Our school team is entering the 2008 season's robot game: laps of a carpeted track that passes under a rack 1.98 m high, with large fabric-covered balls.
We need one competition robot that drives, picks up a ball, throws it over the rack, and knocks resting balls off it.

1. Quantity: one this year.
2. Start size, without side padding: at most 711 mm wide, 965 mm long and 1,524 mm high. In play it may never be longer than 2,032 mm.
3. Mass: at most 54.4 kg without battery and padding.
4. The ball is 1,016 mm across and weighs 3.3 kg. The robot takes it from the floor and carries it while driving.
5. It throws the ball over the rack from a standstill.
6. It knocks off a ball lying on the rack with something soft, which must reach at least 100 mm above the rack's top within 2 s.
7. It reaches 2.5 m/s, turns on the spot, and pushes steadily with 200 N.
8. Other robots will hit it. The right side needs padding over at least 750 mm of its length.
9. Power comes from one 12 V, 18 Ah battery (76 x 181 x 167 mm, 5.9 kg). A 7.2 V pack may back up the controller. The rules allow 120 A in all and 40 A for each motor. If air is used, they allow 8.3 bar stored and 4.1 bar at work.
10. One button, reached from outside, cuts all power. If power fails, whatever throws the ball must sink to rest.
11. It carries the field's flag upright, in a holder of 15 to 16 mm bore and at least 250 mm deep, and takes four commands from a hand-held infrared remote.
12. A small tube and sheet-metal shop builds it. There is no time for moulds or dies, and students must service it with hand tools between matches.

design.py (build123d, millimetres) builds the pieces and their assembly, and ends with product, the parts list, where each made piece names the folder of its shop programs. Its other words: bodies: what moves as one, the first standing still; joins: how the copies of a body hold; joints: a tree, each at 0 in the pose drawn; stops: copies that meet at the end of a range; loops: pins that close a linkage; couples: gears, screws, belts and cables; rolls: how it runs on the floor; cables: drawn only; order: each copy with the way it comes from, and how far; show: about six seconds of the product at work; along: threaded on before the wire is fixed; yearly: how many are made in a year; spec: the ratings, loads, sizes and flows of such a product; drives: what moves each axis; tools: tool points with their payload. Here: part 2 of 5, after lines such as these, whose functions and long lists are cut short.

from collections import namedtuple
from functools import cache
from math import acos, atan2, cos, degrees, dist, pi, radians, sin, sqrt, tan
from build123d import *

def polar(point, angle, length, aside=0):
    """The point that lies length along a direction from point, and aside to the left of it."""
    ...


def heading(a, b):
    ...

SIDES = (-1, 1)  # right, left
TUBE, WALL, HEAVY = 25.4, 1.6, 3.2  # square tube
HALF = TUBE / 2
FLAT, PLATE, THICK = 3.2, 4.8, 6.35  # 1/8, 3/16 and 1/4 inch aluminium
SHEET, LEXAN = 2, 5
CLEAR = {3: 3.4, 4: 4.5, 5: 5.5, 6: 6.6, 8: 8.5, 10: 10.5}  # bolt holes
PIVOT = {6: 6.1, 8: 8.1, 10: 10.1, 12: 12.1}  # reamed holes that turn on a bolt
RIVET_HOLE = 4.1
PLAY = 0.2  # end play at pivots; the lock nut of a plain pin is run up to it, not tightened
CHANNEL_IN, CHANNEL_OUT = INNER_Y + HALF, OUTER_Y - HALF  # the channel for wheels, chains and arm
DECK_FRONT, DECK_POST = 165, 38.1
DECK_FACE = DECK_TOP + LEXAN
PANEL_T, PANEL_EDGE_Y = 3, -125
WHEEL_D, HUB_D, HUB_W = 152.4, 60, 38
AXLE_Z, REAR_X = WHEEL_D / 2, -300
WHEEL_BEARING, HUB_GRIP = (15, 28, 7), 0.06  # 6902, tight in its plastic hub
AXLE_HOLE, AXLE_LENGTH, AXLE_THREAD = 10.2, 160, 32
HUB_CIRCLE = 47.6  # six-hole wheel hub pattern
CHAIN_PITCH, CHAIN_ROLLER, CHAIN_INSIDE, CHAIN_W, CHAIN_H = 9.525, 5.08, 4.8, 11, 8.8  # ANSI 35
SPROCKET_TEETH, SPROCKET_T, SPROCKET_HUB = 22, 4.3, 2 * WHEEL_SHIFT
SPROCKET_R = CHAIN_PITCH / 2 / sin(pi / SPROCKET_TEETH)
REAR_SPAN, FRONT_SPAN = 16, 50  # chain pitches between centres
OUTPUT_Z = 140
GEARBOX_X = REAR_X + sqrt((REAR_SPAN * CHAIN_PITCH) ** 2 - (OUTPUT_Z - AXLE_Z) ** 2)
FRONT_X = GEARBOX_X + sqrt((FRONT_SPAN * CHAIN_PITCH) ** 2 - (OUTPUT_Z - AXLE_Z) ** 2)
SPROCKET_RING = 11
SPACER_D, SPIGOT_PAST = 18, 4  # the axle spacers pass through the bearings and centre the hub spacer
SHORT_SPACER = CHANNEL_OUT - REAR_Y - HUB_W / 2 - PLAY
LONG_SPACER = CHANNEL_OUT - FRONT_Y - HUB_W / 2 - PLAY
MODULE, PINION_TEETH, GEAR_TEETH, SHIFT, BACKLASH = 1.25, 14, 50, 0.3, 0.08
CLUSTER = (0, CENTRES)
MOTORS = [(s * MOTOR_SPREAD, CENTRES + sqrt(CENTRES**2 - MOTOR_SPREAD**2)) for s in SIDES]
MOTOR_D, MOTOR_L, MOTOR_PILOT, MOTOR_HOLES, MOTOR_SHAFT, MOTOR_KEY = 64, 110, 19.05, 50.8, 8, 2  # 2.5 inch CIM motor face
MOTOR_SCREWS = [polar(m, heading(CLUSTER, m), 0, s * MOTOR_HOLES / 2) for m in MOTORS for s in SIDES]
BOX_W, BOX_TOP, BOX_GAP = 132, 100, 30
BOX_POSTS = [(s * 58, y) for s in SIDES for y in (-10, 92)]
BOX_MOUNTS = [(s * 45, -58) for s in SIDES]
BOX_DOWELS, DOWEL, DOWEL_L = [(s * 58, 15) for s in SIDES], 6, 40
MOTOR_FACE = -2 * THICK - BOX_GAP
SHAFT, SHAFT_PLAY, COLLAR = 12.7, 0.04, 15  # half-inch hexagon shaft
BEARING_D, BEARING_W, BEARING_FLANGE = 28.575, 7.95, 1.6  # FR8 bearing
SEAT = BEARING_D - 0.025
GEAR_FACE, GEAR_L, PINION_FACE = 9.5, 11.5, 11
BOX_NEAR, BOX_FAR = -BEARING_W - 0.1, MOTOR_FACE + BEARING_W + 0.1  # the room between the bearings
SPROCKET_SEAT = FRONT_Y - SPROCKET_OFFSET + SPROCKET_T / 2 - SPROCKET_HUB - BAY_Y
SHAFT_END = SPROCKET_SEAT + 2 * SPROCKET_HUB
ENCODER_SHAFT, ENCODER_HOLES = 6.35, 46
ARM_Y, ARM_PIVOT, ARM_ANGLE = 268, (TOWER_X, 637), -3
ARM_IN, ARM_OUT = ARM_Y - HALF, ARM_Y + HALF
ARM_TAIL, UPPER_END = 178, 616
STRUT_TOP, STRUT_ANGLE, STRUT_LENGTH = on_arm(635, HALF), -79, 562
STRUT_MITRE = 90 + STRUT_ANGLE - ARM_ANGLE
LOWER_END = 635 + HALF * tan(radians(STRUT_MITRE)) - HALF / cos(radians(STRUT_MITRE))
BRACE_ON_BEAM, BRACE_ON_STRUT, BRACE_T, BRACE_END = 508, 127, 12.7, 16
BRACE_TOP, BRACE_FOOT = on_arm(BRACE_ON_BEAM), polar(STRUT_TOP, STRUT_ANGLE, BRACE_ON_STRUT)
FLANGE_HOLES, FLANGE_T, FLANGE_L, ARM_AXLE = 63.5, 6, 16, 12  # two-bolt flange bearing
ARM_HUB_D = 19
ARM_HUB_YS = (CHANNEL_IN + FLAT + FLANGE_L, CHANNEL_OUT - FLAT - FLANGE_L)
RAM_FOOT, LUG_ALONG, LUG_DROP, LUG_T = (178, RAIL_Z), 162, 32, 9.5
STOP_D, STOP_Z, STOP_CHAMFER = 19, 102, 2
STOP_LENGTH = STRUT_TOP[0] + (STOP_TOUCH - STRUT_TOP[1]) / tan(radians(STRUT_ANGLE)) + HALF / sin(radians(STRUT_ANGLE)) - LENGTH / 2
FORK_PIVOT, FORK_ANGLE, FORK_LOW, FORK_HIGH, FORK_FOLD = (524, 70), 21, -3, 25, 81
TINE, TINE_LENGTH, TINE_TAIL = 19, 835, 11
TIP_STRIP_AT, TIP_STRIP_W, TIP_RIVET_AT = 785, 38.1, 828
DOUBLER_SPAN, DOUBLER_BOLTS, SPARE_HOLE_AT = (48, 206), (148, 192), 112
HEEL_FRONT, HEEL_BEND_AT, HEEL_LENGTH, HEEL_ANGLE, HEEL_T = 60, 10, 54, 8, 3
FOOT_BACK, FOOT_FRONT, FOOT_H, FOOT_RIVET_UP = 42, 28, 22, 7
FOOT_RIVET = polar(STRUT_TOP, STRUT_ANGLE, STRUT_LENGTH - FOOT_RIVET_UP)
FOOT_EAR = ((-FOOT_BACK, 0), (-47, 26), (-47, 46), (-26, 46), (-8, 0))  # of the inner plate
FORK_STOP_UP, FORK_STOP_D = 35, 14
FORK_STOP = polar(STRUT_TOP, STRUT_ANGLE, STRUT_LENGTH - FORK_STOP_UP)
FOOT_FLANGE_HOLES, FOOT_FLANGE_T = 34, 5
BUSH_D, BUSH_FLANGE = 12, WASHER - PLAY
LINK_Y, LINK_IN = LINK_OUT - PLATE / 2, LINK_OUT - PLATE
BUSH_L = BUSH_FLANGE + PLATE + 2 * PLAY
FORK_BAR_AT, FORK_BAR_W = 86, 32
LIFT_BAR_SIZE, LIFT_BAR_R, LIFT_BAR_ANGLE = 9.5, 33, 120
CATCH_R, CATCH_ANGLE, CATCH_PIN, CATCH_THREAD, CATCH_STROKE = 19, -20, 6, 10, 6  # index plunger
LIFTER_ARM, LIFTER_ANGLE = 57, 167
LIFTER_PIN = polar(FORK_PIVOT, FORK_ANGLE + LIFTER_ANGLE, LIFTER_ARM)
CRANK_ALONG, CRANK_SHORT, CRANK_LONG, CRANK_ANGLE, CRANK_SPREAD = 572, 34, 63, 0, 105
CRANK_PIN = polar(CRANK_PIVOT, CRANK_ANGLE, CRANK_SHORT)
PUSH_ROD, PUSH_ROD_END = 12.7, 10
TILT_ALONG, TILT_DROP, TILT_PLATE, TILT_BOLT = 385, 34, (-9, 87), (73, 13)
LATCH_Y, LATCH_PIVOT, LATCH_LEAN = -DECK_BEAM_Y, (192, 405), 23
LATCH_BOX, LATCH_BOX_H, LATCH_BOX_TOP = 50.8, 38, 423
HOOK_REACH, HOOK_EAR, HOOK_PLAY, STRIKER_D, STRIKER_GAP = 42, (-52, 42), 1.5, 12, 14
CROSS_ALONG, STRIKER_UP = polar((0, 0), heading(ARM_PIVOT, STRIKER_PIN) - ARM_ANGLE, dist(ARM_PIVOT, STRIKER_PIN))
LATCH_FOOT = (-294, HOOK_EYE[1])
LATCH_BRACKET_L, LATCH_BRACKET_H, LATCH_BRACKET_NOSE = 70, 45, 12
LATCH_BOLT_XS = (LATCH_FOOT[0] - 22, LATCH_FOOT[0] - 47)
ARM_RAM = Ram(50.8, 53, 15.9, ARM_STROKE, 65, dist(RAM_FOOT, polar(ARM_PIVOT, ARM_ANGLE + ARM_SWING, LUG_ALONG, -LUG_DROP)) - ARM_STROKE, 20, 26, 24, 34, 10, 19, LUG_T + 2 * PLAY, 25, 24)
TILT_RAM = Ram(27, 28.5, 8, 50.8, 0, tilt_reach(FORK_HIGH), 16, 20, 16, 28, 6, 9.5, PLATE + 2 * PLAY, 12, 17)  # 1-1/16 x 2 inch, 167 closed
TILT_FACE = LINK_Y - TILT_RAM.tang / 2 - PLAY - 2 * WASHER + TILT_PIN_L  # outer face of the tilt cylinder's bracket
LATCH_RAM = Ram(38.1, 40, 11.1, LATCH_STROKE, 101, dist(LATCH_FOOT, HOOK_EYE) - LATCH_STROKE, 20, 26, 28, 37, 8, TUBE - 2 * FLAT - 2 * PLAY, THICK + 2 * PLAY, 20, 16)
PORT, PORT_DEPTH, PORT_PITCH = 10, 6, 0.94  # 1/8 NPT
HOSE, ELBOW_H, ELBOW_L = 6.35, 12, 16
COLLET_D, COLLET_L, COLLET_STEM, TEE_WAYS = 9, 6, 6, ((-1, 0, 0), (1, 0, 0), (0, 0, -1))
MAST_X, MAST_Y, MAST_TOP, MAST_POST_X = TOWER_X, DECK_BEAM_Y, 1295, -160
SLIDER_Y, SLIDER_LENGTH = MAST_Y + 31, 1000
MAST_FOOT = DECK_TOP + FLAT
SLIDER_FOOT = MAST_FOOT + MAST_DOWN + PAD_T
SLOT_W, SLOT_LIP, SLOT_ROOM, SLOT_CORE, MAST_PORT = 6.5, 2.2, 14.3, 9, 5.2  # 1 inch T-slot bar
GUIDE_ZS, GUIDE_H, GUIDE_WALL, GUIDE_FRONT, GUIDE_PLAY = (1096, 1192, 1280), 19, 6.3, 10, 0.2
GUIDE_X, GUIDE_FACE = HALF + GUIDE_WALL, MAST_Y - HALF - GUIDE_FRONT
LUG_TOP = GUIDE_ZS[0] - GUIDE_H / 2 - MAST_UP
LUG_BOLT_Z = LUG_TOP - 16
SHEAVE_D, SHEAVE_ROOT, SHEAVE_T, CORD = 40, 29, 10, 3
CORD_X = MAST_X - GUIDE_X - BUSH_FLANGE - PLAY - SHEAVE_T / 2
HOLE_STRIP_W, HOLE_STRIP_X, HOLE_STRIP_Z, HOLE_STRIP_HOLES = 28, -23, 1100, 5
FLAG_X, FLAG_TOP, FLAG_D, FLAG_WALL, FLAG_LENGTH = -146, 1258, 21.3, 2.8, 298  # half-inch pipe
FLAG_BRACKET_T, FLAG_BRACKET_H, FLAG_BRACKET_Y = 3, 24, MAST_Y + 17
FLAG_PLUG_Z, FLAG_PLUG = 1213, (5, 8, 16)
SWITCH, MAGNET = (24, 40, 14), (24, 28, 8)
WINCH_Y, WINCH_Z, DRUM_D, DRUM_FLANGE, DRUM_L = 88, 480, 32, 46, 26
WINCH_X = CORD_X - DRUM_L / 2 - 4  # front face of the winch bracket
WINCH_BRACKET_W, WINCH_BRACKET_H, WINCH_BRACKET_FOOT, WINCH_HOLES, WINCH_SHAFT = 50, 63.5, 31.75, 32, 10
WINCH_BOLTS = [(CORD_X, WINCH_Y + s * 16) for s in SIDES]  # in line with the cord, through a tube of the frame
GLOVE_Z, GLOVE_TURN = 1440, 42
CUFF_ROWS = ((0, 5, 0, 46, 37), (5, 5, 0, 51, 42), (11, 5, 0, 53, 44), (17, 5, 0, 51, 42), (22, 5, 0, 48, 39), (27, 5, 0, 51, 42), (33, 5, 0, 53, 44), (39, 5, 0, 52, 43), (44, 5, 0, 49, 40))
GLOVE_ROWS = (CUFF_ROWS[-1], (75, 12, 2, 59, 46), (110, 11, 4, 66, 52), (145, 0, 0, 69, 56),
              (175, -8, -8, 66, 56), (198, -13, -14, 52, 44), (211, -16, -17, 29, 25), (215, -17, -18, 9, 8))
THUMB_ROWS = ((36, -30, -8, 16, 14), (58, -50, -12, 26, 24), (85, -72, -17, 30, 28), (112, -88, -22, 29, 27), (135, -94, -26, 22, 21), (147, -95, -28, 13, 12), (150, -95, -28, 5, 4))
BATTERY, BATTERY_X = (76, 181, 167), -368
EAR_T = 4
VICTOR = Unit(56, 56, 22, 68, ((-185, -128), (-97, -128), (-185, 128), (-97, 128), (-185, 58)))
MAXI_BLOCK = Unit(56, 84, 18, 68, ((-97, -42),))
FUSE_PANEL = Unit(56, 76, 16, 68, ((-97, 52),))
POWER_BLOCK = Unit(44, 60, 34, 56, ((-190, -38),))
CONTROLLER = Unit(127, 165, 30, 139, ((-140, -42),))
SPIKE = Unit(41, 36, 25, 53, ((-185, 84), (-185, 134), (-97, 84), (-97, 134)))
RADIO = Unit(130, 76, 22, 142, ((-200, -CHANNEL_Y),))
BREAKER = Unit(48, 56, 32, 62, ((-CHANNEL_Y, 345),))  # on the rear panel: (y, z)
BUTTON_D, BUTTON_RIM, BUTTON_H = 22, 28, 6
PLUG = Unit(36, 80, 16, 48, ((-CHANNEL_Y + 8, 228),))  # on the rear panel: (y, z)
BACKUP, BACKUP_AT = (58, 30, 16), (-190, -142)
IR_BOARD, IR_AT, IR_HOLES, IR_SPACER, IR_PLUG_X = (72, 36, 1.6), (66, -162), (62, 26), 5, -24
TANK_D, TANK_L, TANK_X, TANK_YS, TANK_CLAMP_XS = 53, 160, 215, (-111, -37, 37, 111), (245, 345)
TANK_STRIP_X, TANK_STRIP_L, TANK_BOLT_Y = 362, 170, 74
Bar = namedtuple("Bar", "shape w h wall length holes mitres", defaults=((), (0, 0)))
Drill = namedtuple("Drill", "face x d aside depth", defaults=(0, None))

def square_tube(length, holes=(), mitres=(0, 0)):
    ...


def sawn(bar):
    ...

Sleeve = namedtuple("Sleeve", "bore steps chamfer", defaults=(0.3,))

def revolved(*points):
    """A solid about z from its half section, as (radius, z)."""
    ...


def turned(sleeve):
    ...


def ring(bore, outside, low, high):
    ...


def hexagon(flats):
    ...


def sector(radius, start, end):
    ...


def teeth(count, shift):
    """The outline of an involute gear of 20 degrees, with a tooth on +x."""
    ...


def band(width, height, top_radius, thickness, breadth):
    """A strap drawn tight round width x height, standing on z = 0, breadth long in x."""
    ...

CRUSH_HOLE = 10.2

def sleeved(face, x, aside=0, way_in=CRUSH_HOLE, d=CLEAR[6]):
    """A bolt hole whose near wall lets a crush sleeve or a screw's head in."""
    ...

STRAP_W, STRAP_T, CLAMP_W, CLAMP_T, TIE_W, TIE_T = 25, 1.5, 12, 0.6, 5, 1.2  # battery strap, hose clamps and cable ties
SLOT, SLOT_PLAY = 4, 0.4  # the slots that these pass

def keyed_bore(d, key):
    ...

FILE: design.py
def chain(span, angle):
    # From the drive sprocket at the origin along x; the links' plates are drawn as two bands
    length, step = span * CHAIN_PITCH, 360 / SPROCKET_TEETH
    lag = (-angle - 90) / step % 1
    rollers = [polar((0, 0), 90 + (k + lag) * step, SPROCKET_R) for k in range(SPROCKET_TEETH // 2)]
    rollers += [((k + lag) * CHAIN_PITCH, -SPROCKET_R) for k in range(span)]
    rollers += [(length - x, -y) for x, y in rollers]
    with BuildPart() as part:
        with BuildSketch(*(Plane.XY.offset(s * (CHAIN_INSIDE + CHAIN_W) / 4) for s in SIDES)):
            with Locations((length / 2, 0)):
                SlotCenterToCenter(length, 2 * SPROCKET_R + CHAIN_H)
                SlotCenterToCenter(length, 2 * SPROCKET_R - CHAIN_H, mode=Mode.SUBTRACT)
        extrude(amount=(CHAIN_W - CHAIN_INSIDE) / 4, both=True)
        with Locations(*rollers):
            Cylinder(CHAIN_ROLLER / 2, CHAIN_INSIDE + 1)
    return part.part


OUTPUT = (GEARBOX_X, OUTPUT_Z)
REAR_AXLE, FRONT_AXLE = (REAR_X, AXLE_Z), (FRONT_X, AXLE_Z)


def make_rear_chain():
    return chain(REAR_SPAN, heading(OUTPUT, REAR_AXLE))


def make_front_chain():
    return chain(FRONT_SPAN, heading(OUTPUT, FRONT_AXLE))


SPIGOT = (WHEEL_BEARING[0] - 0.04, WHEEL_BEARING[2] + SPIGOT_PAST)
SHORT_AXLE_SPACER = Sleeve(AXLE_HOLE, ((SPACER_D, SHORT_SPACER), SPIGOT), 0.8)
LONG_AXLE_SPACER = Sleeve(AXLE_HOLE, ((SPACER_D, LONG_SPACER), SPIGOT), 0.8)
HUB_SPACER = Sleeve(WHEEL_BEARING[0] + 0.1, ((SPACER_D + 1, HUB_W - 2 * WHEEL_BEARING[2]),))
RING = Sleeve(30, ((57, SPROCKET_RING),))
RING_HOLE = 5.1


def make_short_axle_spacer():
    return turned(SHORT_AXLE_SPACER)


def make_long_axle_spacer():
    return turned(LONG_AXLE_SPACER)


def make_hub_spacer():
    return turned(HUB_SPACER)


def make_sprocket_ring():
    with BuildPart() as part:
        add(turned(RING))
        with PolarLocations(HUB_CIRCLE / 2, 6):
            Hole(RING_HOLE / 2)
    return part.part


# ================================================================ gearbox
ENCODER_SCREWS = [(s * ENCODER_HOLES / 2, 0) for s in SIDES]
BOX_WINDOWS, WINDOW_D, KEY_WAY_D = [(s * 42, y) for s in SIDES for y in (20, 62)], 12, 10
SEATS, SEAT_LEAD = ((0, 0), CLUSTER), 0.4
MOTOR_SEAT = 23  # a motor comes out with its pinion on, and a ring on its pilot centres it
DOWEL_TIGHT, DOWEL_SLIP = DOWEL - 0.02, DOWEL + 0.02


def gearbox_plate(bottom, inside, holes):
    """The bearings are pressed in from the face at z = inside."""
    with BuildPart() as part:
        with BuildSketch():
            with Locations((0, (BOX_TOP + bottom) / 2)):
                RectangleRounded(BOX_W, BOX_TOP - bottom, 6)
        extrude(amount=THICK)
        with Locations(*(Plane((*at, inside), z_dir=(0, 0, inside - THICK / 2)) for at in SEATS)):
            CounterSinkHole(SEAT / 2, SEAT / 2 + SEAT_LEAD, counter_sink_angle=90)
        for places, d in holes:
            with Locations(*places):
                Hole(d / 2)
    return part.part


def make_output_plate():
    """A key reaches each motor screw through a hole of its own."""
    return gearbox_plate(-70, 0, ((BOX_POSTS, CLEAR[5]), (BOX_MOUNTS, CLEAR[6]), (BOX_DOWELS, DOWEL_SLIP), (BOX_WINDOWS, WINDOW_D), (MOTOR_SCREWS, KEY_WAY_D)))


def make_motor_plate():
    """The holes for the four long screws and for the encoder are tapped M5 and M3."""
    return gearbox_plate(-24, THICK, ((BOX_POSTS, 5), (ENCODER_SCREWS, 3), (BOX_DOWELS, DOWEL_TIGHT), (MOTORS, MOTOR_SEAT), (MOTOR_SCREWS, CLEAR[5])))


BOX_SPACER = Sleeve(5.3, ((10, BOX_GAP),))
SHAFT_SPACER = Sleeve(14.75, ((18, SPROCKET_SEAT),))
PILOT_RING = Sleeve(MOTOR_PILOT + 0.05, ((MOTOR_SEAT - 0.04, 4),))
END_WASHER = Sleeve(CLEAR[6], ((22, 3),))


def make_gearbox_spacer():
    return turned(BOX_SPACER)


def make_shaft_spacer():
    return turned(SHAFT_SPACER)


def make_end_washer():
    return turned(END_WASHER)


def make_pilot_ring():
    return turned(PILOT_RING)


def make_dowel():
    r = DOWEL / 2
    return revolved((0, 0), (r - 0.6, 0), (r, 0.6), (r, DOWEL_L - 0.6), (r - 0.6, DOWEL_L), (0, DOWEL_L))


# Gears and shafts are the stock parts of a two-motor kit gearbox.
SHAFT_START, SHAFT_TIP, ENCODER_STUB = MOTOR_FACE + 0.5, SHAFT_END - 0.3, 10.5
PINION_TIP = MODULE * (PINION_TEETH + 2 + 2 * SHIFT)
PINION_START = BOX_NEAR - 1.25 - PINION_FACE
GEAR = Sleeve(0, ((MODULE * (GEAR_TEETH + 2 - 2 * SHIFT), GEAR_FACE), (17.5, GEAR_L - GEAR_FACE)), 0.2)
PINION = Sleeve(MOTOR_SHAFT + 0.04, ((PINION_TIP, PINION_FACE),), 0.2)  # it slides on over the key, with retaining compound
END_THREAD = 16  # depth of the M6 thread in the output shaft


def hexagon_shaft(end, *rounds):
    """From the motor plate's bearing to end; rounds are (diameter, from, to)."""
    with BuildPart() as part:
        extrude(hexagon(SHAFT - SHAFT_PLAY).moved(Pos(0, 0, SHAFT_START)), amount=end - SHAFT_START)
        chamfer([edge for k in (0, -1) for edge in part.edges().group_by(Axis.Z)[k]], 0.5)
        for d, low, high in rounds:
            with Locations((0, 0, (low + high) / 2)):
                Cylinder(d / 2, high - low)
    return part.part


def with_teeth(blank, count, shift, low, face):
    with BuildPart() as part:
        add(blank)
        with BuildSketch(Plane.XY.offset(low)):
            Circle(MODULE * count)
            add(teeth(count, shift), mode=Mode.SUBTRACT)
        extrude(amount=face, mode=Mode.SUBTRACT)
    return part.part


def make_output_shaft():
    with BuildPart() as part:
        add(hexagon_shaft(SHAFT_TIP, (ENCODER_SHAFT, SHAFT_START - ENCODER_STUB, SHAFT_START), (COLLAR, BOX_FAR, BOX_NEAR - GEAR_L)))
        with Locations((0, 0, SHAFT_TIP)):
            Hole(3, END_THREAD)
            Hole(2.5, END_THREAD + 3)
    return part.part


def make_cluster_shaft():
    blank = hexagon_shaft(-0.5, (COLLAR, BOX_FAR + GEAR_L, BOX_NEAR), (PINION_TIP, PINION_START, PINION_START + PINION_FACE))
    return with_teeth(blank, PINION_TEETH, SHIFT, PINION_START, PINION_FACE)


def make_gear():
    with BuildPart() as part:
        add(with_teeth(turned(GEAR), GEAR_TEETH, -SHIFT, 0, GEAR_FACE))
        extrude(hexagon(SHAFT), amount=GEAR_L, mode=Mode.SUBTRACT)
    return part.part


def make_motor_pinion():
    with BuildPart() as part:
        add(with_teeth(turned(PINION), PINION_TEETH, SHIFT, 0, PINION_FACE))
        extrude(keyed_bore(PINION.bore, MOTOR_KEY), amount=PINION_FACE, mode=Mode.SUBTRACT)
    return part.part


def make_shaft_bearing_inner():
    with BuildPart() as part:
        Cylinder(9, BEARING_W, align=(Align.CENTER, Align.CENTER, Align.MIN))
        extrude(hexagon(SHAFT), amount=BEARING_W, mode=Mode.SUBTRACT)
    return part.part


def make_shaft_bearing_outer():
    """The flange is at the top."""
    neck = BEARING_W - BEARING_FLANGE
    return revolved((9.1, 0), (BEARING_D / 2, 0), (BEARING_D / 2, neck), (15.55, neck), (15.55, BEARING_W), (9.1, BEARING_W))


def make_drive_motor():
    """The face lies at z = 0 and the screw holes on y."""
    r = MOTOR_D / 2
    with BuildPart() as part:
        add(revolved((0, -MOTOR_L), (12, -MOTOR_L), (14, 4 - MOTOR_L), (r - 3, 4 - MOTOR_L), (r, 7 - MOTOR_L), (r, -1), (r - 1, 0), (MOTOR_PILOT / 2, 0), (MOTOR_PILOT / 2, 2.5), (0, 2.5)))
        Hole(MOTOR_SHAFT / 2 + 0.04, 90)
        with GridLocations(0, MOTOR_HOLES, 1, 2):
            Hole(2.5, 9)
    return part.part


def make_drive_motor_shaft():
    with BuildPart() as part:
        add(revolved((0, -89.8), (MOTOR_SHAFT / 2, -89.8), (MOTOR_SHAFT / 2, 33.5), (MOTOR_SHAFT / 2 - 0.5, 34), (0, 34)))
        with Locations((MOTOR_SHAFT / 2 - 0.1, 0, 15)):
            Box(MOTOR_KEY, MOTOR_KEY - 0.02, 10)
    return part.part


def make_encoder():
    # It stands on z = 0 over the end of the output shaft
    with BuildPart() as part:
        with BuildSketch():
            SlotCenterToCenter(ENCODER_HOLES, 9)
        extrude(amount=2.5)
        Cylinder(16, 13, align=(Align.CENTER, Align.CENTER, Align.MIN))
        Hole(12, 11)
        with Locations(*ENCODER_SCREWS):
            Hole(CLEAR[3] / 2)
    return part.part


DISC_HUB, DISC_SCREW_Z, DISC_SCREW_L = 12, 4.5, 4


def make_encoder_disc():
    """It slips over the end of the output shaft, and an M3 set screw holds it there."""
    bore = ENCODER_SHAFT / 2 + 0.02
    with BuildPart() as part:
        add(revolved((bore, 2), (DISC_HUB / 2, 2), (DISC_HUB / 2, 7), (11.8, 7), (11.8, 8), (bore, 8)))
        with Locations(Plane((0, DISC_HUB / 2, DISC_SCREW_Z), z_dir=(0, 1, 0))):
            Hole(1.5, 4)
    return part.part


# ================================================================ air cylinders
def ram_ports(ram):
    """How far along the barrel its two ports lie."""
    return ram.neck + ram.cap / 2, ram.neck + ram.cap + ram.piston + ram.stroke + ram.spacer + ram.head / 2


def port_floor(ram):
    return ram.outside / 2 - 1.5


def ram_barrel(ram, port_way):
    """Along x from the rear pin, which lies on z."""
    r, low = ram.outside / 2, ram.neck + ram.cap
    stop = low + ram.piston + ram.stroke
    high = stop + ram.spacer
    end, gland = high + ram.head, ram.rod / 2 + 0.05
    with BuildPart() as part:
        with BuildSketch():
            Polygon((ram.neck, 0), (low, 0), (low, ram.bore / 2), (stop, ram.bore / 2), (stop, gland), (end, gland), (end, r - 2), (end - 2, r),
                    (high + 4, r), (high + 3, r - 0.4), (high + 2, r), (low - 2, r), (low - 3, r - 0.4), (low - 4, r), (ram.neck + 2, r), (ram.neck, r - 2), align=None)
        revolve(axis=Axis.X)
        with BuildSketch():
            Circle(1.1 * ram.pin)
            Rectangle(ram.neck + 1, 2.2 * ram.pin, align=(Align.MIN, Align.CENTER))
            Circle(PIVOT[ram.pin] / 2, mode=Mode.SUBTRACT)
        extrude(amount=ram.tang / 2, both=True)
        for x in ram_ports(ram):
            with Locations(Plane(Vector(x, 0, 0) + Vector(port_way) * port_floor(ram), z_dir=port_way)):
                Cylinder(7, 5, align=(Align.CENTER, Align.CENTER, Align.MIN), mode=Mode.SUBTRACT)
                Hole(PORT / 2, PORT_DEPTH + 1)
    return part.part


def ram_rod(ram):
    """Piston, rod, lock nut and clevis, along x up to the clevis pin at the origin."""
    back, heel = ram.neck + ram.cap - ram.closed, -ram.throat - 0.9 * ram.pin
    with BuildPart() as part:
        with BuildSketch():
            Polygon((back, 0), (heel, 0), (heel, ram.rod / 2), (back + ram.piston, ram.rod / 2), (back + ram.piston, ram.bore / 2 - 0.05), (back, ram.bore / 2 - 0.05), align=None)
        revolve(axis=Axis.X)
        with BuildSketch(Plane.YZ.offset(heel)):
            RegularPolygon(ram.clevis / 2, 6, major_radius=False)
        extrude(amount=-0.6 * ram.pin)
        with BuildSketch():
            Circle(ram.clevis / 2)
            Rectangle(-heel, ram.clevis, align=(Align.MAX, Align.CENTER))
            Circle(PIVOT[ram.pin] / 2, mode=Mode.SUBTRACT)
        extrude(amount=ram.clevis / 2, both=True)
        Box(2 * ram.throat, 2 * ram.clevis, ram.slot, mode=Mode.SUBTRACT)
    return part.part


ARM_PORTS, TILT_PORTS, LATCH_PORTS = (0, 1, 0), (0, 0, -1), (0, 0, 1)


def make_arm_cylinder():
    return ram_barrel(ARM_RAM, ARM_PORTS)


def make_arm_piston():
    return ram_rod(ARM_RAM)


def make_tilt_cylinder():
    return ram_barrel(TILT_RAM, TILT_PORTS)


def make_tilt_piston():
    return ram_rod(TILT_RAM)


def make_latch_cylinder():
    return ram_barrel(LATCH_RAM, LATCH_PORTS)


def make_latch_piston():
    return ram_rod(LATCH_RAM)


def make_elbow():
    """It screws in along -z and takes its hose from +x."""
    with BuildPart() as part:
        Cylinder(PORT / 2, PORT_DEPTH, align=(Align.CENTER, Align.CENTER, Align.MAX))
        with BuildSketch():
            RegularPolygon(6.8, 6)
        extrude(amount=5)
        Cylinder(5, ELBOW_H, align=(Align.CENTER, Align.CENTER, Align.MIN))
        with BuildSketch(Plane.YZ.offset(-6)):
            with Locations((0, ELBOW_H)):
                Circle(6)
        extrude(amount=ELBOW_L + 6)
        with Locations(Plane((ELBOW_L, 0, ELBOW_H), z_dir=(1, 0, 0))):
            Hole(COLLET_D / 2, COLLET_STEM)
    return part.part


def make_tee():
    """Its run lies on x and its branch on -z."""
    with BuildPart() as part:
        Cylinder(6.5, 2 * ELBOW_L, rotation=(0, 90, 0))
        Cylinder(6, ELBOW_L, align=(Align.CENTER, Align.CENTER, Align.MAX))
        with Locations(*(Plane(Vector(way) * ELBOW_L, z_dir=way) for way in TEE_WAYS)):
            Hole(COLLET_D / 2, COLLET_STEM)
    return part.part


def make_collet():
    return revolved((HOSE / 2, -COLLET_STEM), (COLLET_D / 2, -COLLET_STEM), (COLLET_D / 2, 0), (5.5, 0), (5.5, 3), (7, 3), (7, COLLET_L), (HOSE / 2, COLLET_L))


# ================================================================ arm
LOWER_BEAM = square_tube(ARM_TAIL + LOWER_END, (Drill("+Z", ARM_TAIL, ARM_HUB_D + 0.1), Drill("+Z", ARM_TAIL + BRACE_ON_BEAM, CRUSH_HOLE)), (0, -STRUT_MITRE))
UPPER_BEAM = square_tube(ARM_TAIL + UPPER_END, sleeved("+Z", ARM_TAIL + CRANK_ALONG, way_in=11.2, d=8.2))
CRANK_SLEEVE = Sleeve(8.2, ((11, TUBE - WALL),))
STRUT = square_tube(STRUT_LENGTH, (Drill("+Z", BRACE_ON_STRUT, CRUSH_HOLE), Drill("+Z", STRUT_LENGTH - FORK_STOP_UP, PIVOT[10]),
                                   Drill("+Z", STRUT_LENGTH - FOOT_RIVET_UP, RIVET_HOLE)), (STRUT_MITRE, 0))
BRACE = Bar("box", TUBE, BRACE_T, WALL, dist(BRACE_TOP, BRACE_FOOT) + 2 * BRACE_END, tuple(Drill("+Z", BRACE_END + x, CRUSH_HOLE) for x in (0, dist(BRACE_TOP, BRACE_FOOT))))
BRACE_SLEEVE = Sleeve(6.2, ((10, TUBE + BRACE_T),))
CROSS_TUBE = square_tube(2 * ARM_IN)
STRIKER_BAR = Bar("rect", TUBE, PLATE, 0, -STRIKER_UP - HALF + 10, (Drill("+Z", -STRIKER_UP - HALF, 8.2),))
ARM_HUB = Sleeve(PIVOT[12], ((ARM_HUB_D, ARM_HUB_YS[1] - ARM_HUB_YS[0]),), 0.6)
OUTER_RAM_SPACER = Sleeve(AXLE_HOLE, ((16, CHANNEL_OUT - ARM_Y - ARM_RAM.tang / 2 - PLAY),))
INNER_RAM_SPACER = Sleeve(AXLE_HOLE, ((16, ARM_Y - ARM_RAM.tang / 2 - PLAY - CHANNEL_IN),))
ARM_STOP = Sleeve(CLEAR[5], ((STOP_D, STOP_LENGTH),), STOP_CHAMFER)
STOP_BORE, STOP_FLOOR = 10, 14


def make_lower_beam():
    return sawn(LOWER_BEAM)


def make_upper_beam():
    return sawn(UPPER_BEAM)


def make_strut():
    return sawn(STRUT)


def make_brace():
    return sawn(BRACE)


def make_brace_sleeve():
    return turned(BRACE_SLEEVE)


def make_crank_sleeve():
    return turned(CRANK_SLEEVE)


def make_cross_tube():
    return sawn(CROSS_TUBE)


def make_striker_bar():
    return sawn(STRIKER_BAR)


def make_arm_hub():
    return turned(ARM_HUB)


def make_outer_ram_spacer():
    return turned(OUTER_RAM_SPACER)


def make_inner_ram_spacer():
    return turned(INNER_RAM_SPACER)


def make_arm_stop():
    with BuildPart() as part:
        add(turned(ARM_STOP))
        with Locations((0, 0, STOP_LENGTH)):
            Hole(STOP_BORE / 2, STOP_LENGTH - STOP_FLOOR)
    return part.part


def make_flange_bearing():
    with BuildPart() as part:
        with BuildSketch() as plan:
            Polygon((-FLANGE_HOLES / 2, 0), (0, -13), (FLANGE_HOLES / 2, 0), (0, 13), align=None)
            offset(amount=8)
        extrude(amount=FLANGE_T)
        Cylinder(17, FLANGE_L - 2, align=(Align.CENTER, Align.CENTER, Align.MIN))
        Hole(9.6)
        with GridLocations(FLANGE_HOLES, 0, 2, 1):
            Hole(CLEAR[6] / 2)
    return part.part


def make_flange_bearing_inner():
    return ring(ARM_AXLE, 19, 0, FLANGE_L)


def make_ram_lug():
    """Its origin is the clevis pin."""
    top = LUG_DROP - HALF
    with BuildPart() as part:
        with BuildSketch():
            Circle(12)
            Polygon((-34, top), polar((0, 0), 215, 12), polar((0, 0), 325, 12), (34, top), align=None)
            Circle(PIVOT[10] / 2, mode=Mode.SUBTRACT)
        extrude(amount=LUG_T / 2, both=True)
    return part.part


def make_tilt_bracket():
    """Its origin is the tilt cylinder's rear pin."""
    with BuildPart() as part:
        with BuildSketch() as plan:
            with Locations((TILT_PLATE[0], TILT_DROP - HALF)):
                Rectangle(TILT_PLATE[1] - TILT_PLATE[0], 31, align=(Align.MIN, Align.MAX))
            fillet(plan.vertices().group_by(Axis.Y)[0], 4)
            Circle(PIVOT[6] / 2, mode=Mode.SUBTRACT)
            with Locations(TILT_BOLT):
                Circle(CLEAR[5] / 2, mode=Mode.SUBTRACT)
        extrude(amount=PLATE / 2, both=True)
    return part.part


def from_fork_pivot(point, angle=0):
    """A point as seen from the fork's pivot, by a piece that stands at angle."""
    return polar((0, 0), heading(FORK_PIVOT, point) - angle, dist(FORK_PIVOT, point))


def foot_plate(thickness, holes, ear=()):
    """Its origin is the fork's pivot; holes are (place, diameter)."""
    with BuildPart() as part:
        with BuildSketch() as plan:
            with Locations(((FOOT_FRONT - FOOT_BACK) / 2, 0)):
                Rectangle(FOOT_FRONT + FOOT_BACK, FOOT_H)
            fillet(plan.vertices().group_by(Axis.X)[-1], 6)
            if ear:
                Polygon(*reversed(ear), align=None)
            for place, d in (((0, 0), PIVOT[8]), *holes):
                with Locations(place):
                    Circle(d / 2, mode=Mode.SUBTRACT)
        extrude(amount=thickness / 2, both=True)
    return part.part


def make_inner_foot_plate():
    return foot_plate(FLAT, [(from_fork_pivot(FORK_STOP), PIVOT[10])], FOOT_EAR)


def make_outer_foot_plate():
    """The flange's two holes are tapped M4."""
    return foot_plate(PLATE, [(from_fork_pivot(FOOT_RIVET), RIVET_HOLE), *(((s * FOOT_FLANGE_HOLES / 2, 0), 4) for s in SIDES)])


def make_foot_flange():
    with BuildPart() as part:
        with BuildSketch():
            Polygon((-FOOT_FLANGE_HOLES / 2, 0), (0, -4.5), (FOOT_FLANGE_HOLES / 2, 0), (0, 4.5), align=None)
            offset(amount=6)
        extrude(amount=FOOT_FLANGE_T)
        Hole(PIVOT[8] / 2)
        with GridLocations(FOOT_FLANGE_HOLES, 0, 2, 1):
            Hole(CLEAR[4] / 2)
    return part.part


# ================================================================ fork and linkage
def through_tine(face, along, d):
    return Drill(face, TINE_TAIL + along, d)


TINE_BAR = Bar("box", TINE, TINE, WALL, TINE_TAIL + TINE_LENGTH, (through_tine("+Z", 0, BUSH_D), *(through_tine("+Z", x, CLEAR[5]) for x in (SPARE_HOLE_AT, *DOUBLER_BOLTS)),
                                                                  *(through_tine("+Y", x, CLEAR[5]) for x in (FORK_BAR_AT, TIP_STRIP_AT)), through_tine("+Z", TIP_RIVET_AT, 3.1)))
DOUBLER = Bar("rect", TINE, FLAT, 0, DOUBLER_SPAN[1] - DOUBLER_SPAN[0], tuple(Drill("+Z", x - DOUBLER_SPAN[0], CLEAR[5]) for x in DOUBLER_BOLTS))
FORK_WIDTH = 2 * ARM_Y + TINE
TIP_STRIP = Bar("rect", TIP_STRIP_W, FLAT, 0, FORK_WIDTH, tuple(Drill("+Z", FORK_WIDTH / 2 + s * ARM_Y, CLEAR[5]) for s in SIDES))
FORK_BAR = Bar("rect", FORK_BAR_W, THICK, 0, FORK_WIDTH, tuple(Drill("+Z", FORK_WIDTH / 2 + s * ARM_Y, 5) for s in SIDES))  # tapped M5
LIFT_BAR = Bar("rect", LIFT_BAR_SIZE, LIFT_BAR_SIZE, 0, 2 * LINK_IN)
PUSH_ROD_BAR = Bar("box", PUSH_ROD, PUSH_ROD, WALL, dist(LIFTER_PIN, CRANK_PIN) + 2 * PUSH_ROD_END,
                   tuple(Drill("+Z", PUSH_ROD_END + x, PIVOT[8]) for x in (0, dist(LIFTER_PIN, CRANK_PIN))))

TINE_BUSH = Sleeve(PIVOT[8], ((16, HALF - TINE / 2 - PLAY), (BUSH_D - 0.06, TINE / 2 + PLAY)))  # a pair is clamped end to end, and the tine turns on it
PIVOT_BUSH = Sleeve(PIVOT[8], ((18, BUSH_FLANGE), (BUSH_D - 0.06, PLATE + 2 * PLAY)))
ROD_BUSH = Sleeve(PIVOT[6], ((12, BUSH_FLANGE), (8, PUSH_ROD + 2 * PLAY)), 0.2)  # clamped on its pin, and the push rod turns on it
FORK_STOP_BUSH = Sleeve(6.2, ((FORK_STOP_D, BUSH_L), (10, FLAT + TUBE)))  # the lifter lies on its head while the arm throws
TILT_SPACER = Sleeve(6.2, ((12, TILT_FACE - PLATE - LINK_Y - TILT_RAM.tang / 2 - PLAY),))  # welded to its bracket


def make_tine():
    return sawn(TINE_BAR)


def make_doubler():
    return sawn(DOUBLER)


def make_tip_strip():
    return sawn(TIP_STRIP)


def make_fork_bar():
    return sawn(FORK_BAR)


def make_lift_bar():
    return sawn(LIFT_BAR)


def make_push_rod():
    return sawn(PUSH_ROD_BAR)


def make_tine_bush():
    return turned(TINE_BUSH)


def make_pivot_bush():
    return turned(PIVOT_BUSH)


def make_rod_bush():
    return turned(ROD_BUSH)


def make_fork_stop():
    return turned(FORK_STOP_BUSH)


def make_tilt_spacer():
    return turned(TILT_SPACER)


def make_tip_cap():
    """The tine ends at z = 0."""
    with BuildPart() as part:
        for z, size, corner in ((0, TINE, 2), (7, TINE - 2, 5), (13, TINE - 8, 4.5), (15, 4, 1.5)):
            with BuildSketch(Plane.XY.offset(z)):
                RectangleRounded(size, size, corner)
        loft(ruled=True)
        Box(TINE - 2 * WALL, TINE - 2 * WALL, 14, align=(Align.CENTER, Align.CENTER, Align.MAX))
        with Locations(Plane((0, 0, TIP_RIVET_AT - TINE_LENGTH), z_dir=(0, 1, 0))):
            Hole(3.1 / 2)
    return part.part


def bent_strip(first, angle, second, thickness, width):
    """A strip that lies on z = 0 from x = -first to 0, bends up by angle at a radius of its thickness, and runs on for second."""
    centre = (0, 2 * thickness)
    inner, outer = (polar(centre, angle - 90, r) for r in (thickness, 2 * thickness))
    with BuildPart() as part:
        with BuildSketch(Plane.XZ):
            with BuildLine():
                Polyline((0, thickness), (-first, thickness), (-first, 0), (0, 0))
                RadiusArc((0, 0), outer, -2 * thickness)
                Polyline(outer, polar(outer, angle, second), polar(inner, angle, second), inner)
                RadiusArc(inner, (0, thickness), thickness)
            make_face()
        extrude(amount=width / 2, both=True)
    return part.part


HEEL_W = 16


def make_heel():
    return bent_strip(HEEL_FRONT - HEEL_BEND_AT, HEEL_ANGLE, HEEL_LENGTH, HEEL_T, HEEL_W)


CATCH_AT, CATCH_HOLE, CATCH_RIM = polar((0, 0), CATCH_ANGLE, CATCH_R), CATCH_PIN + 0.2, 7
LIFTER_W, LIFTER_FAN = 24, 40
TAIL_HUB, TAIL_BACK_H, TAIL_BLEND, FINGER_RAKE = 22, 17, 6, 6
TAIL_BELLY_ANGLE, TAIL_BELLY_BLEND = 11, 25


def make_lifter():
    # Its origin is the fork's pivot, and x runs along the tine. While the fork is folded, the catch rides on the small sector
    pin = polar((0, 0), LIFTER_ANGLE, LIFTER_ARM)
    with BuildPart() as part:
        with BuildSketch():
            Circle(14)
            add(sector(CATCH_R + CATCH_RIM, CATCH_ANGLE - 25, LIFT_BAR_ANGLE))
            add(sector(LIFTER_FAN, LIFT_BAR_ANGLE - 16, LIFTER_ANGLE))
            SlotCenterPoint(polar((0, 0), LIFTER_ANGLE, LIFTER_ARM / 2), pin, LIFTER_W)
            for place, d in (((0, 0), BUSH_D), (pin, PIVOT[6]), (CATCH_AT, CATCH_HOLE), (from_fork_pivot(FORK_STOP, FORK_LOW), FORK_STOP_D)):
                with Locations(place):
                    Circle(d / 2, mode=Mode.SUBTRACT)
        extrude(amount=PLATE / 2, both=True)
    return part.part


def make_tail_plate():
    # It stands on the fork's bar, and its finger bears up against the lift bar. The catch's hole is tapped M10 x 1
    nose, face, tip = FORK_BAR_AT + 12, LIFT_BAR_SIZE / 2, LIFT_BAR_R + LIFT_BAR_SIZE / 2
    belly = polar((0, 0), TAIL_BELLY_ANGLE - 90, TAIL_HUB)
    belly_end = polar(belly, TAIL_BELLY_ANGLE, (-TINE / 2 - belly[1]) / sin(radians(TAIL_BELLY_ANGLE)))
    with BuildPart() as part:
        with BuildSketch() as plan:
            Circle(TAIL_HUB)
            Polygon(belly, belly_end, (nose, -TINE / 2), (nose, 2), (0, TAIL_BACK_H), align=None)
            Polygon(*(polar((0, 0), LIFT_BAR_ANGLE, *at) for at in ((0, face), (tip, face), (tip - FINGER_RAKE, TAIL_HUB), (0, TAIL_HUB))), align=None)
            fillet(plan.vertices().filter_by_position(Axis.Y, 0, TAIL_HUB).filter_by_position(Axis.X, -TAIL_HUB, TAIL_HUB), TAIL_BLEND)
            fillet(plan.vertices().sort_by_distance(belly_end)[0], TAIL_BELLY_BLEND)
            for place, d in (((0, 0), BUSH_D), (CATCH_AT, CATCH_THREAD)):
                with Locations(place):
                    Circle(d / 2, mode=Mode.SUBTRACT)
        extrude(amount=PLATE / 2, both=True)
    return part.part


CATCH_L, CATCH_COLLAR = 18, (6, 10)


def make_catch():
    """The index plunger's body; its thread ends at z = 0, and the pin's collar runs in its chamber."""
    with BuildPart() as part:
        Cylinder(CATCH_THREAD / 2, PLATE, align=(Align.CENTER, Align.CENTER, Align.MIN))
        extrude(hexagon(13).moved(Pos(0, 0, PLATE)), amount=CATCH_L - PLATE)
        Hole(CATCH_PIN / 2 + 0.04)
        add(ring(0, 8.1, CATCH_COLLAR[0], CATCH_COLLAR[1] + CATCH_STROKE), mode=Mode.SUBTRACT)
    return part.part


def make_catch_pin():
    # Its knob is pulled and turned to hold it out; the spring that pushes it in is left undrawn
    r, (low, high) = CATCH_PIN / 2, CATCH_COLLAR
    return revolved((0, -CATCH_STROKE), (r - 0.5, -CATCH_STROKE), (r, 0.5 - CATCH_STROKE), (r, low), (4, low), (4, high), (r, high), (r, CATCH_L), (7, CATCH_L),
                    (7, CATCH_L + 6), (10.5, CATCH_L + 8), (10.5, CATCH_L + 11), (8, CATCH_L + 13), (0, CATCH_L + 13))


def make_crank():
    # Its short arm lies on x
    pins = ((CRANK_SHORT, 0), polar((0, 0), -CRANK_SPREAD, CRANK_LONG))
    with BuildPart() as part:
        with BuildSketch():
            Polygon((0, 0), pins[1], pins[0], align=None)
            offset(amount=9)
            Circle(12)
            Circle(BUSH_D / 2, mode=Mode.SUBTRACT)
            with Locations(*pins):
                Circle(PIVOT[6] / 2, mode=Mode.SUBTRACT)
        extrude(amount=PLATE / 2, both=True)
    return part.part


# ================================================================ latch
LATCH_SPACER = Sleeve(8.2, ((14, LATCH_BOX / 2 - HEAVY - THICK / 2 - PLAY),))
STRIKER = Sleeve(8.2, ((STRIKER_D, STRIKER_GAP),))  # clamped between its two bars
LATCH_BRACKET = Bar("channel", TUBE, LATCH_BRACKET_H, FLAT, LATCH_BRACKET_L,
                    (Drill("+Y", LATCH_BRACKET_L - LATCH_BRACKET_NOSE, PIVOT[8], LATCH_FOOT[1] - DECK_FACE),
                     *(Drill("-Z", LATCH_BRACKET_L - LATCH_BRACKET_NOSE + x - LATCH_FOOT[0], CLEAR[6], depth=6) for x in LATCH_BOLT_XS)))


def make_latch_spacer():
    return turned(LATCH_SPACER)


def make_striker():
    return turned(STRIKER)


def make_latch_bracket():
    return sawn(LATCH_BRACKET)


def make_hook():
    # The striker lies on y, so that the charged arm's pull passes through the pivot. It comes down on the slope of the nose and pushes the hook
    # aside while the latch's cylinder is vented; the cylinder's spring then shuts the hook over it
    throat, catch, (ear_x, ear_y) = -STRIKER_D / 2 - HOOK_PLAY, HOOK_REACH + STRIKER_D / 2 + HOOK_PLAY, HOOK_EAR
    back = DECK_FRONT + HEAVY - LATCH_PIVOT[0]
    with BuildPart() as part:
        with BuildSketch() as plan:
            Polygon((-11, -6), (0, -12), (11, -6), (11, 6), (throat, 26), (throat, catch), (8, catch), (8, catch + 5), (-8, catch + 22), (-20, catch + 22),
                    (ear_x - 9, ear_y + 7), (ear_x - 9, ear_y - 9), (back, ear_y - 9), (back, 8), align=None)
            fillet(plan.vertices(), 2)
            with Locations((0, 0), HOOK_EAR):
                Circle(PIVOT[8] / 2, mode=Mode.SUBTRACT)
        extrude(amount=THICK / 2, both=True)
    return part.part


# ================================================================ mast
MAST_LENGTH = MAST_TOP - MAST_FOOT
SLIDER = square_tube(SLIDER_LENGTH, (Drill("+Y", LUG_BOLT_Z - SLIDER_FOOT, CLEAR[5]),))
CORD_LUG = Bar("angle", TUBE, TUBE, FLAT, 19, (Drill("-Y", 9.5, CLEAR[5], LUG_TOP - LUG_BOLT_Z), Drill("-Z", 9.5, 4, MAST_X - HALF - CORD_X)))
WINCH_BRACKET = Bar("angle", WINCH_BRACKET_FOOT, WINCH_BRACKET_H, FLAT, WINCH_BRACKET_W,
                    (Drill("-Y", WINCH_BRACKET_W / 2, 16, WINCH_Z - DECK_FACE),
                     *(Drill("-Y", (WINCH_BRACKET_W + s * WINCH_HOLES) / 2, CLEAR[4], WINCH_Z - DECK_FACE) for s in SIDES),
                     *(Drill("-Z", WINCH_BRACKET_W / 2 + y - WINCH_Y, CLEAR[6], x - WINCH_X + FLAT) for x, y in WINCH_BOLTS)))
FLAG_TUBE = Bar("tube", FLAG_D, FLAG_D, FLAG_WALL, FLAG_LENGTH)
SHEAVE, SHEAVE_RIM, SHEAVE_FLOOR = Sleeve(8, ((SHEAVE_D, SHEAVE_T),)), 1.5, 3
SHEAVE_BUSH = Sleeve(5.2, ((14, BUSH_FLANGE), (8 - 0.1, SHEAVE_T + 2 * PLAY)))
DRUM = Sleeve(WINCH_SHAFT + 0.02, ((DRUM_FLANGE, 3), (DRUM_D, DRUM_L - 6), (DRUM_FLANGE, 3), (24, 10)))
DRUM_SCREW_Z, DRUM_CORD_HOLE = DRUM_L + 5, (19, 3.5)


def mast_section():
    """The corners of the T-slot section, one face after the other."""
    lip, core = HALF - SLOT_LIP, SLOT_CORE / 2
    half_face = [(core, 2.9), (lip - 1.75, SLOT_ROOM / 2), (lip, SLOT_ROOM / 2), (lip, SLOT_W / 2), (HALF, SLOT_W / 2), (HALF, HALF - 1)]
    face = [(x, -y) for x, y in reversed(half_face)] + half_face
    return [polar((0, 0), 90 * k, x, y) for k in range(4) for x, y in face]


def make_mast_bar():
    with BuildPart() as part:
        with BuildSketch():
            Polygon(*mast_section(), align=None)
            Circle(MAST_PORT / 2, mode=Mode.SUBTRACT)
        extrude(amount=MAST_LENGTH)
    return part.part


def make_slot_nut():
    """It bears on the slot's lips at z = 0 and is long in y."""
    with BuildPart() as part:
        with BuildSketch(Plane.XZ):
            Polygon((-6.5, 0), (-6.5, -1.5), (-4.8, -3.5), (4.8, -3.5), (6.5, -1.5), (6.5, 0), align=None)
        extrude(amount=8, both=True)
        Hole(2.5)
    return part.part


def make_slider():
    return sawn(SLIDER)


def make_cord_lug():
    return sawn(CORD_LUG)


def make_winch_bracket():
    return sawn(WINCH_BRACKET)


def make_flag_tube():
    return sawn(FLAG_TUBE)


GUIDE_WINDOWS = ((0, TUBE + 0.1), (SLIDER_Y - MAST_Y, TUBE + 2 * GUIDE_PLAY))  # place along y, and size
GUIDE_RELIEF, GUIDE_INSET = 4.5, 1.3


def make_guide():
    """Its origin is the mast bar's axis; the holes in the windows' corners clear the tubes' edges."""
    back = SLIDER_Y - MAST_Y + GUIDE_X
    front = GUIDE_FACE - MAST_Y
    with BuildPart() as part:
        with BuildSketch():
            with Locations((0, (front + back) / 2)):
                RectangleRounded(2 * GUIDE_X, back - front, 3)
            for y, size in GUIDE_WINDOWS:
                with Locations((0, y)):
                    Rectangle(size, size, mode=Mode.SUBTRACT)
                    with GridLocations(size - 2 * GUIDE_INSET, size - 2 * GUIDE_INSET, 2, 2):
                        Circle(GUIDE_RELIEF / 2, mode=Mode.SUBTRACT)
        extrude(amount=GUIDE_H / 2, both=True)
        for origin, way, depth in (((0, 0, 0), (1, 0, 0), GUIDE_X), ((0, front, 0), (0, 1, 0), GUIDE_FRONT + 2)):
            with Locations(Plane(origin, z_dir=way)):
                Hole(CLEAR[5] / 2, depth)
    return part.part


def make_hole_strip():
    """The perforated strip that ties the two lower guides together; its x is measured from the mast, its y from the floor."""
    with BuildPart() as part:
        with BuildSketch():
            with Locations((HOLE_STRIP_X, HOLE_STRIP_Z + TUBE * (HOLE_STRIP_HOLES - 1) / 2)):
                RectangleRounded(HOLE_STRIP_W, TUBE * HOLE_STRIP_HOLES + 4, 2)
            with Locations(*((-4, z) for z in GUIDE_ZS[:2])):
                RectangleRounded(28, 16, 3)
            with Locations(*((HOLE_STRIP_X, HOLE_STRIP_Z + TUBE * k) for k in range(HOLE_STRIP_HOLES))):
                Circle(4.5, mode=Mode.SUBTRACT)
            with Locations(*((0, z) for z in GUIDE_ZS[:2])):
                Circle(CLEAR[5] / 2, mode=Mode.SUBTRACT)
        extrude(amount=FLAT)
    return part.part


def make_sheave():
    with BuildPart() as part:
        add(turned(SHEAVE))
        with BuildSketch(Plane.XZ):
            Polygon((SHEAVE_D / 2, SHEAVE_RIM), (SHEAVE_D / 2, SHEAVE_T - SHEAVE_RIM), *((SHEAVE_ROOT / 2, (SHEAVE_T + s * SHEAVE_FLOOR) / 2) for s in (1, -1)), align=None)
        revolve(axis=Axis.Z, mode=Mode.SUBTRACT)
    return part.part


def make_sheave_bush():
    return turned(SHEAVE_BUSH)


def make_drum():
    """A set screw holds it on the flat of the winch's shaft; the cord is knotted through one flange."""
    with BuildPart() as part:
        add(turned(DRUM))
        with Locations(Plane((DRUM.steps[-1][0] / 2, 0, DRUM_SCREW_Z), z_dir=(1, 0, 0))):
            Hole(2.5, 10)
        with Locations((0, DRUM_CORD_HOLE[0], DRUM_L)):
            Hole(DRUM_CORD_HOLE[1] / 2, 5)
    return part.part


def make_winch_motor():
    # Its face lies at z = 0 and its screw holes on y
    with BuildPart() as part:
        add(revolved((0, -112), (6, -112), (6, -108), (18, -108), (18, -56), (21, -56), (21, 0), (7.9, 0), (7.9, 2), (0, 2)))
        Hole(WINCH_SHAFT / 2 + 0.04, 30)
        with GridLocations(0, WINCH_HOLES, 1, 2):
            Hole(2, 10)
    return part.part


WINCH_FLAT = 4  # from the shaft's axis


def make_winch_shaft():
    with BuildPart() as part:
        add(revolved((0, -29.8), (WINCH_SHAFT / 2, -29.8), (WINCH_SHAFT / 2, 43.5), (WINCH_SHAFT / 2 - 0.5, 44), (0, 44)))
        with Locations((WINCH_FLAT, 0, 28)):
            Box(5, 10, 20, align=(Align.MIN, Align.CENTER, Align.MIN), mode=Mode.SUBTRACT)
    return part.part


def set_screw(d, length):
    return revolved((0, 0), (d / 2, 0), (d / 2, 0.6 - length), (d / 2 - 0.6, -length), (0, -length))


FLAG_BRACKET_FOOT = FLAG_BRACKET_Y + FLAG_BRACKET_T - 2 * FLAG_BRACKET_T - MAST_Y  # from the screw to the bend
FLAG_REACH = FLAG_X - MAST_X - GUIDE_X  # from the guide's face to the tube's axis
FLAG_SLOTS = [FLAG_REACH + s * (FLAG_D / 2 + 1) for s in SIDES]
FLAG_BRACKET_LEGS = (FLAG_BRACKET_FOOT + 9, FLAG_SLOTS[1] + 6 - 2 * FLAG_BRACKET_T)


def make_flag_bracket():
    """Its foot lies on z = 0, against the guide, and its long leg stands along z."""
    with BuildPart() as part:
        add(bent_strip(FLAG_BRACKET_LEGS[0], 90, FLAG_BRACKET_LEGS[1], FLAG_BRACKET_T, FLAG_BRACKET_H))
        with Locations((-FLAG_BRACKET_FOOT, 0, 0)):
            Hole(CLEAR[5] / 2, 5)
        with BuildSketch(Plane.YZ):
            with Locations(*((0, z) for z in FLAG_SLOTS)):
                RectangleRounded(TIE_W + SLOT_PLAY, SLOT, 0.5)
        extrude(amount=10, mode=Mode.SUBTRACT)
    return part.part


def make_flag_cap():
    r = FLAG_D / 2 + 0.03
    return revolved((0, -4), (r, -4), (r + 3, -1), (r + 3, 22), (r, 22), (r, 0), (0, 0))


def make_flag_tie():
    return band(FLAG_D + 0.1, FLAG_D + FLAG_BRACKET_T, FLAG_D / 2, TIE_T, TIE_W)


def make_flag_plug():
    """Its origin is the flag tube's axis; it sits on the tube's front."""
    thick, wide, long = FLAG_PLUG
    with BuildPart() as part:
        with Locations((FLAG_D / 2 - 2, 0, 0)):
            Box(thick + 2, wide, long, align=(Align.MIN, Align.CENTER, Align.CENTER))
        Cylinder(FLAG_D / 2 + 0.03, long, mode=Mode.SUBTRACT)
    return part.part


def sensor_block(size):
    with BuildPart() as part:
        with BuildSketch():
            RectangleRounded(*size[:2], 2)
            Circle(CLEAR[5] / 2, mode=Mode.SUBTRACT)
        extrude(amount=size[2])
    return part.part


def make_mast_switch():
    """It stands on z = 0, within the mast bar's front face, and is long in y. The slider's magnet passes 7 from its side."""
    with BuildPart() as part:
        add(sensor_block(SWITCH))
        with Locations((0, 0, SWITCH[2])):
            Hole(5.5, SWITCH[2] - 3)
    return part.part


def make_mast_magnet():
    return sensor_block(MAGNET)


def padded(rows):
    with BuildPart() as part:
        for z, x, y, across, deep in rows:
            with BuildSketch(Plane.XY.offset(z)):
                with Locations((x, y)):
                    Ellipse(across, deep)
        loft()
    return part.part


def cushion(length, thickness):
    """An egg about z."""
    with BuildPart() as part:
        with BuildSketch(Plane.XZ):
            Ellipse(thickness / 2, length / 2)
            split(bisect_by=Plane.YZ)
        revolve(axis=Axis.Z)
    return part.part


def make_glove():
    """The palm faces -y; the cuff is at z = 0, pulled over the slider."""
    fingers, heel = cushion(124, 80), cushion(96, 48)
    with BuildPart() as part:
        add(padded(CUFF_ROWS))
        add(padded(GLOVE_ROWS))
        add(padded(THUMB_ROWS))
        with Locations(Pos(-8, -42, 158) * Rot(0, 90, 0)):
            add(fingers)
        with Locations(Pos(42, -24, 88) * Rot(0, 8, 0)):
            add(heel)
        with BuildSketch():
            Rectangle(TUBE, TUBE, rotation=-GLOVE_TURN)
        extrude(amount=SLIDER_FOOT + SLIDER_LENGTH - GLOVE_Z, mode=Mode.SUBTRACT)
    return part.part


# ================================================================ electrics
def boxed(unit, *bumps):
    """A unit with two ears, standing on z = 0; bumps are (x, y, length, width, height) on its top."""
    with BuildPart() as part:
        with BuildSketch():
            RectangleRounded(unit.length, unit.width, 3)
        extrude(amount=unit.height)
        with BuildSketch():
            SlotCenterToCenter(unit.holes, 12)
            with GridLocations(unit.holes, 0, 2, 1):
                Circle(CLEAR[4] / 2, mode=Mode.SUBTRACT)
        extrude(amount=EAR_T)
        for x, y, length, width, height in bumps:
            with Locations((x, y, unit.height)):
                Box(length, width, height, align=(Align.CENTER, Align.CENTER, Align.MIN))
    return part.part


TERMINAL_H = 5


def make_speed_controller():
    """Two screw terminals at each end, and a 40 mm fan on top."""
    with BuildPart() as part:
        add(boxed(VICTOR, (0, 0, 40, 40, 24), *((a * 12, b * 24.5, 9, 7, TERMINAL_H) for a in SIDES for b in SIDES)))
        with BuildSketch(Plane.XY.offset(VICTOR.height + 24)):
            Circle(18.5)
            Circle(9, mode=Mode.SUBTRACT)
            with PolarLocations(13.5, 4, 45):
                Rectangle(12, 2.5, mode=Mode.SUBTRACT)
        extrude(amount=-8, mode=Mode.SUBTRACT)
    return part.part


def make_maxi_block():
    return boxed(MAXI_BLOCK, *((0, 19 * k - 28.5, 30, 9, 22) for k in range(4)))


def make_fuse_panel():
    return boxed(FUSE_PANEL, *((0, 12 * k - 30, 20, 6, 18) for k in range(6)))


def make_power_block():
    return boxed(POWER_BLOCK, (0, 0, 44, 4, 6))


def make_controller():
    """Rows of pin headers lie along both long sides."""
    return boxed(CONTROLLER, (0, 0, 80, 120, 5), (-52, 0, 9, 120, 3), (52, 0, 9, 120, 3))


def make_relay():
    return boxed(SPIKE, (0, 0, 19, 5, 12))


def make_radio():
    with BuildPart() as part:
        add(boxed(RADIO))
        with Locations(Plane((RADIO.length / 2, 24, RADIO.height / 2 + 2), z_dir=(1, 0, 0))):  # aerial
            Cylinder(4, 34, align=(Align.CENTER, Align.CENTER, Align.MIN))
    return part.part


def make_main_breaker():
    """Its studs face into the robot. Its button stands out through the rear panel, and cuts all power."""
    with BuildPart() as part:
        add(boxed(BREAKER, *((0, s * 20, 10, 10, 10) for s in SIDES)))
        for d, height in ((BUTTON_RIM, PANEL_T), (BUTTON_D, PANEL_T + BUTTON_H)):
            Cylinder(d / 2, height, align=(Align.CENTER, Align.CENTER, Align.MAX))
    return part.part


def make_battery_plug():
    """Both halves, pushed together."""
    return boxed(PLUG, (0, 0, 30, 14, 2))


def make_battery():
    with BuildPart() as part:
        with BuildSketch():
            RectangleRounded(*BATTERY[:2], 4)
        extrude(amount=BATTERY[2])
        with Locations(*((20, s * 72, BATTERY[2]) for s in SIDES)):
            Box(12, 12, 10, align=(Align.CENTER, Align.CENTER, Align.MIN))
    return part.part


def make_battery_strap():
    return band(BATTERY[1], BATTERY[2] + SHEET, 0.1, STRAP_T, STRAP_W)


def make_backup_pack():
    with BuildPart() as part:
        with BuildSketch(Plane.YZ):
            with Locations((0, BACKUP[2] / 2)):
                RectangleRounded(*BACKUP[1:], 6)
        extrude(amount=BACKUP[0] / 2, both=True)
    return part.part


def make_backup_tie():
    return band(BACKUP[0], BACKUP[2] + LEXAN, 0.1, TIE_T, TIE_W)


IR_STANDOFF = Sleeve(3.2, ((6, IR_SPACER),), 0.2)


def make_ir_standoff():
    return turned(IR_STANDOFF)


def make_ir_board():
    with BuildPart() as part:
        with BuildSketch():
            Rectangle(*IR_BOARD[:2])
            with GridLocations(*IR_HOLES, 2, 2):
                Circle(1.6, mode=Mode.SUBTRACT)
        extrude(amount=IR_BOARD[2])
    return part.part


# ================================================================ air supply
TANK_BOSS = 10
TANK_STRIP = Bar("rect", 19, FLAT, 0, TANK_STRIP_L, tuple(Drill("+Z", TANK_STRIP_L / 2 + s * TANK_BOLT_Y, CLEAR[5]) for s in SIDES))
TANK_SPACER = Bar("tube", 10, 10, 1.5, TANK_D)


def make_tank():
    r = TANK_D / 2
    return revolved((0, PORT_DEPTH + 1 - TANK_BOSS), (PORT / 2, PORT_DEPTH + 1 - TANK_BOSS), (PORT / 2, -TANK_BOSS), (9, -TANK_BOSS), (9, 0), (r - 3, 0), (r, 3), (r, 12), (r - 0.5, 13), (r, 14),
                    (r, TANK_L - 14), (r - 0.5, TANK_L - 13), (r, TANK_L - 12), (r, TANK_L - 3), (r - 3, TANK_L), (9, TANK_L), (9, TANK_L + TANK_BOSS),
                    (PORT / 2, TANK_L + TANK_BOSS), (PORT / 2, TANK_L + TANK_BOSS - PORT_DEPTH - 1), (0, TANK_L + TANK_BOSS - PORT_DEPTH - 1))


def make_tank_strip():
    return sawn(TANK_STRIP)


def make_tank_spacer():
    return sawn(TANK_SPACER)


def make_tank_clamp():
    return band(TANK_D + 0.1, TANK_D + SHEET, TANK_D / 2, CLAMP_T, CLAMP_W)
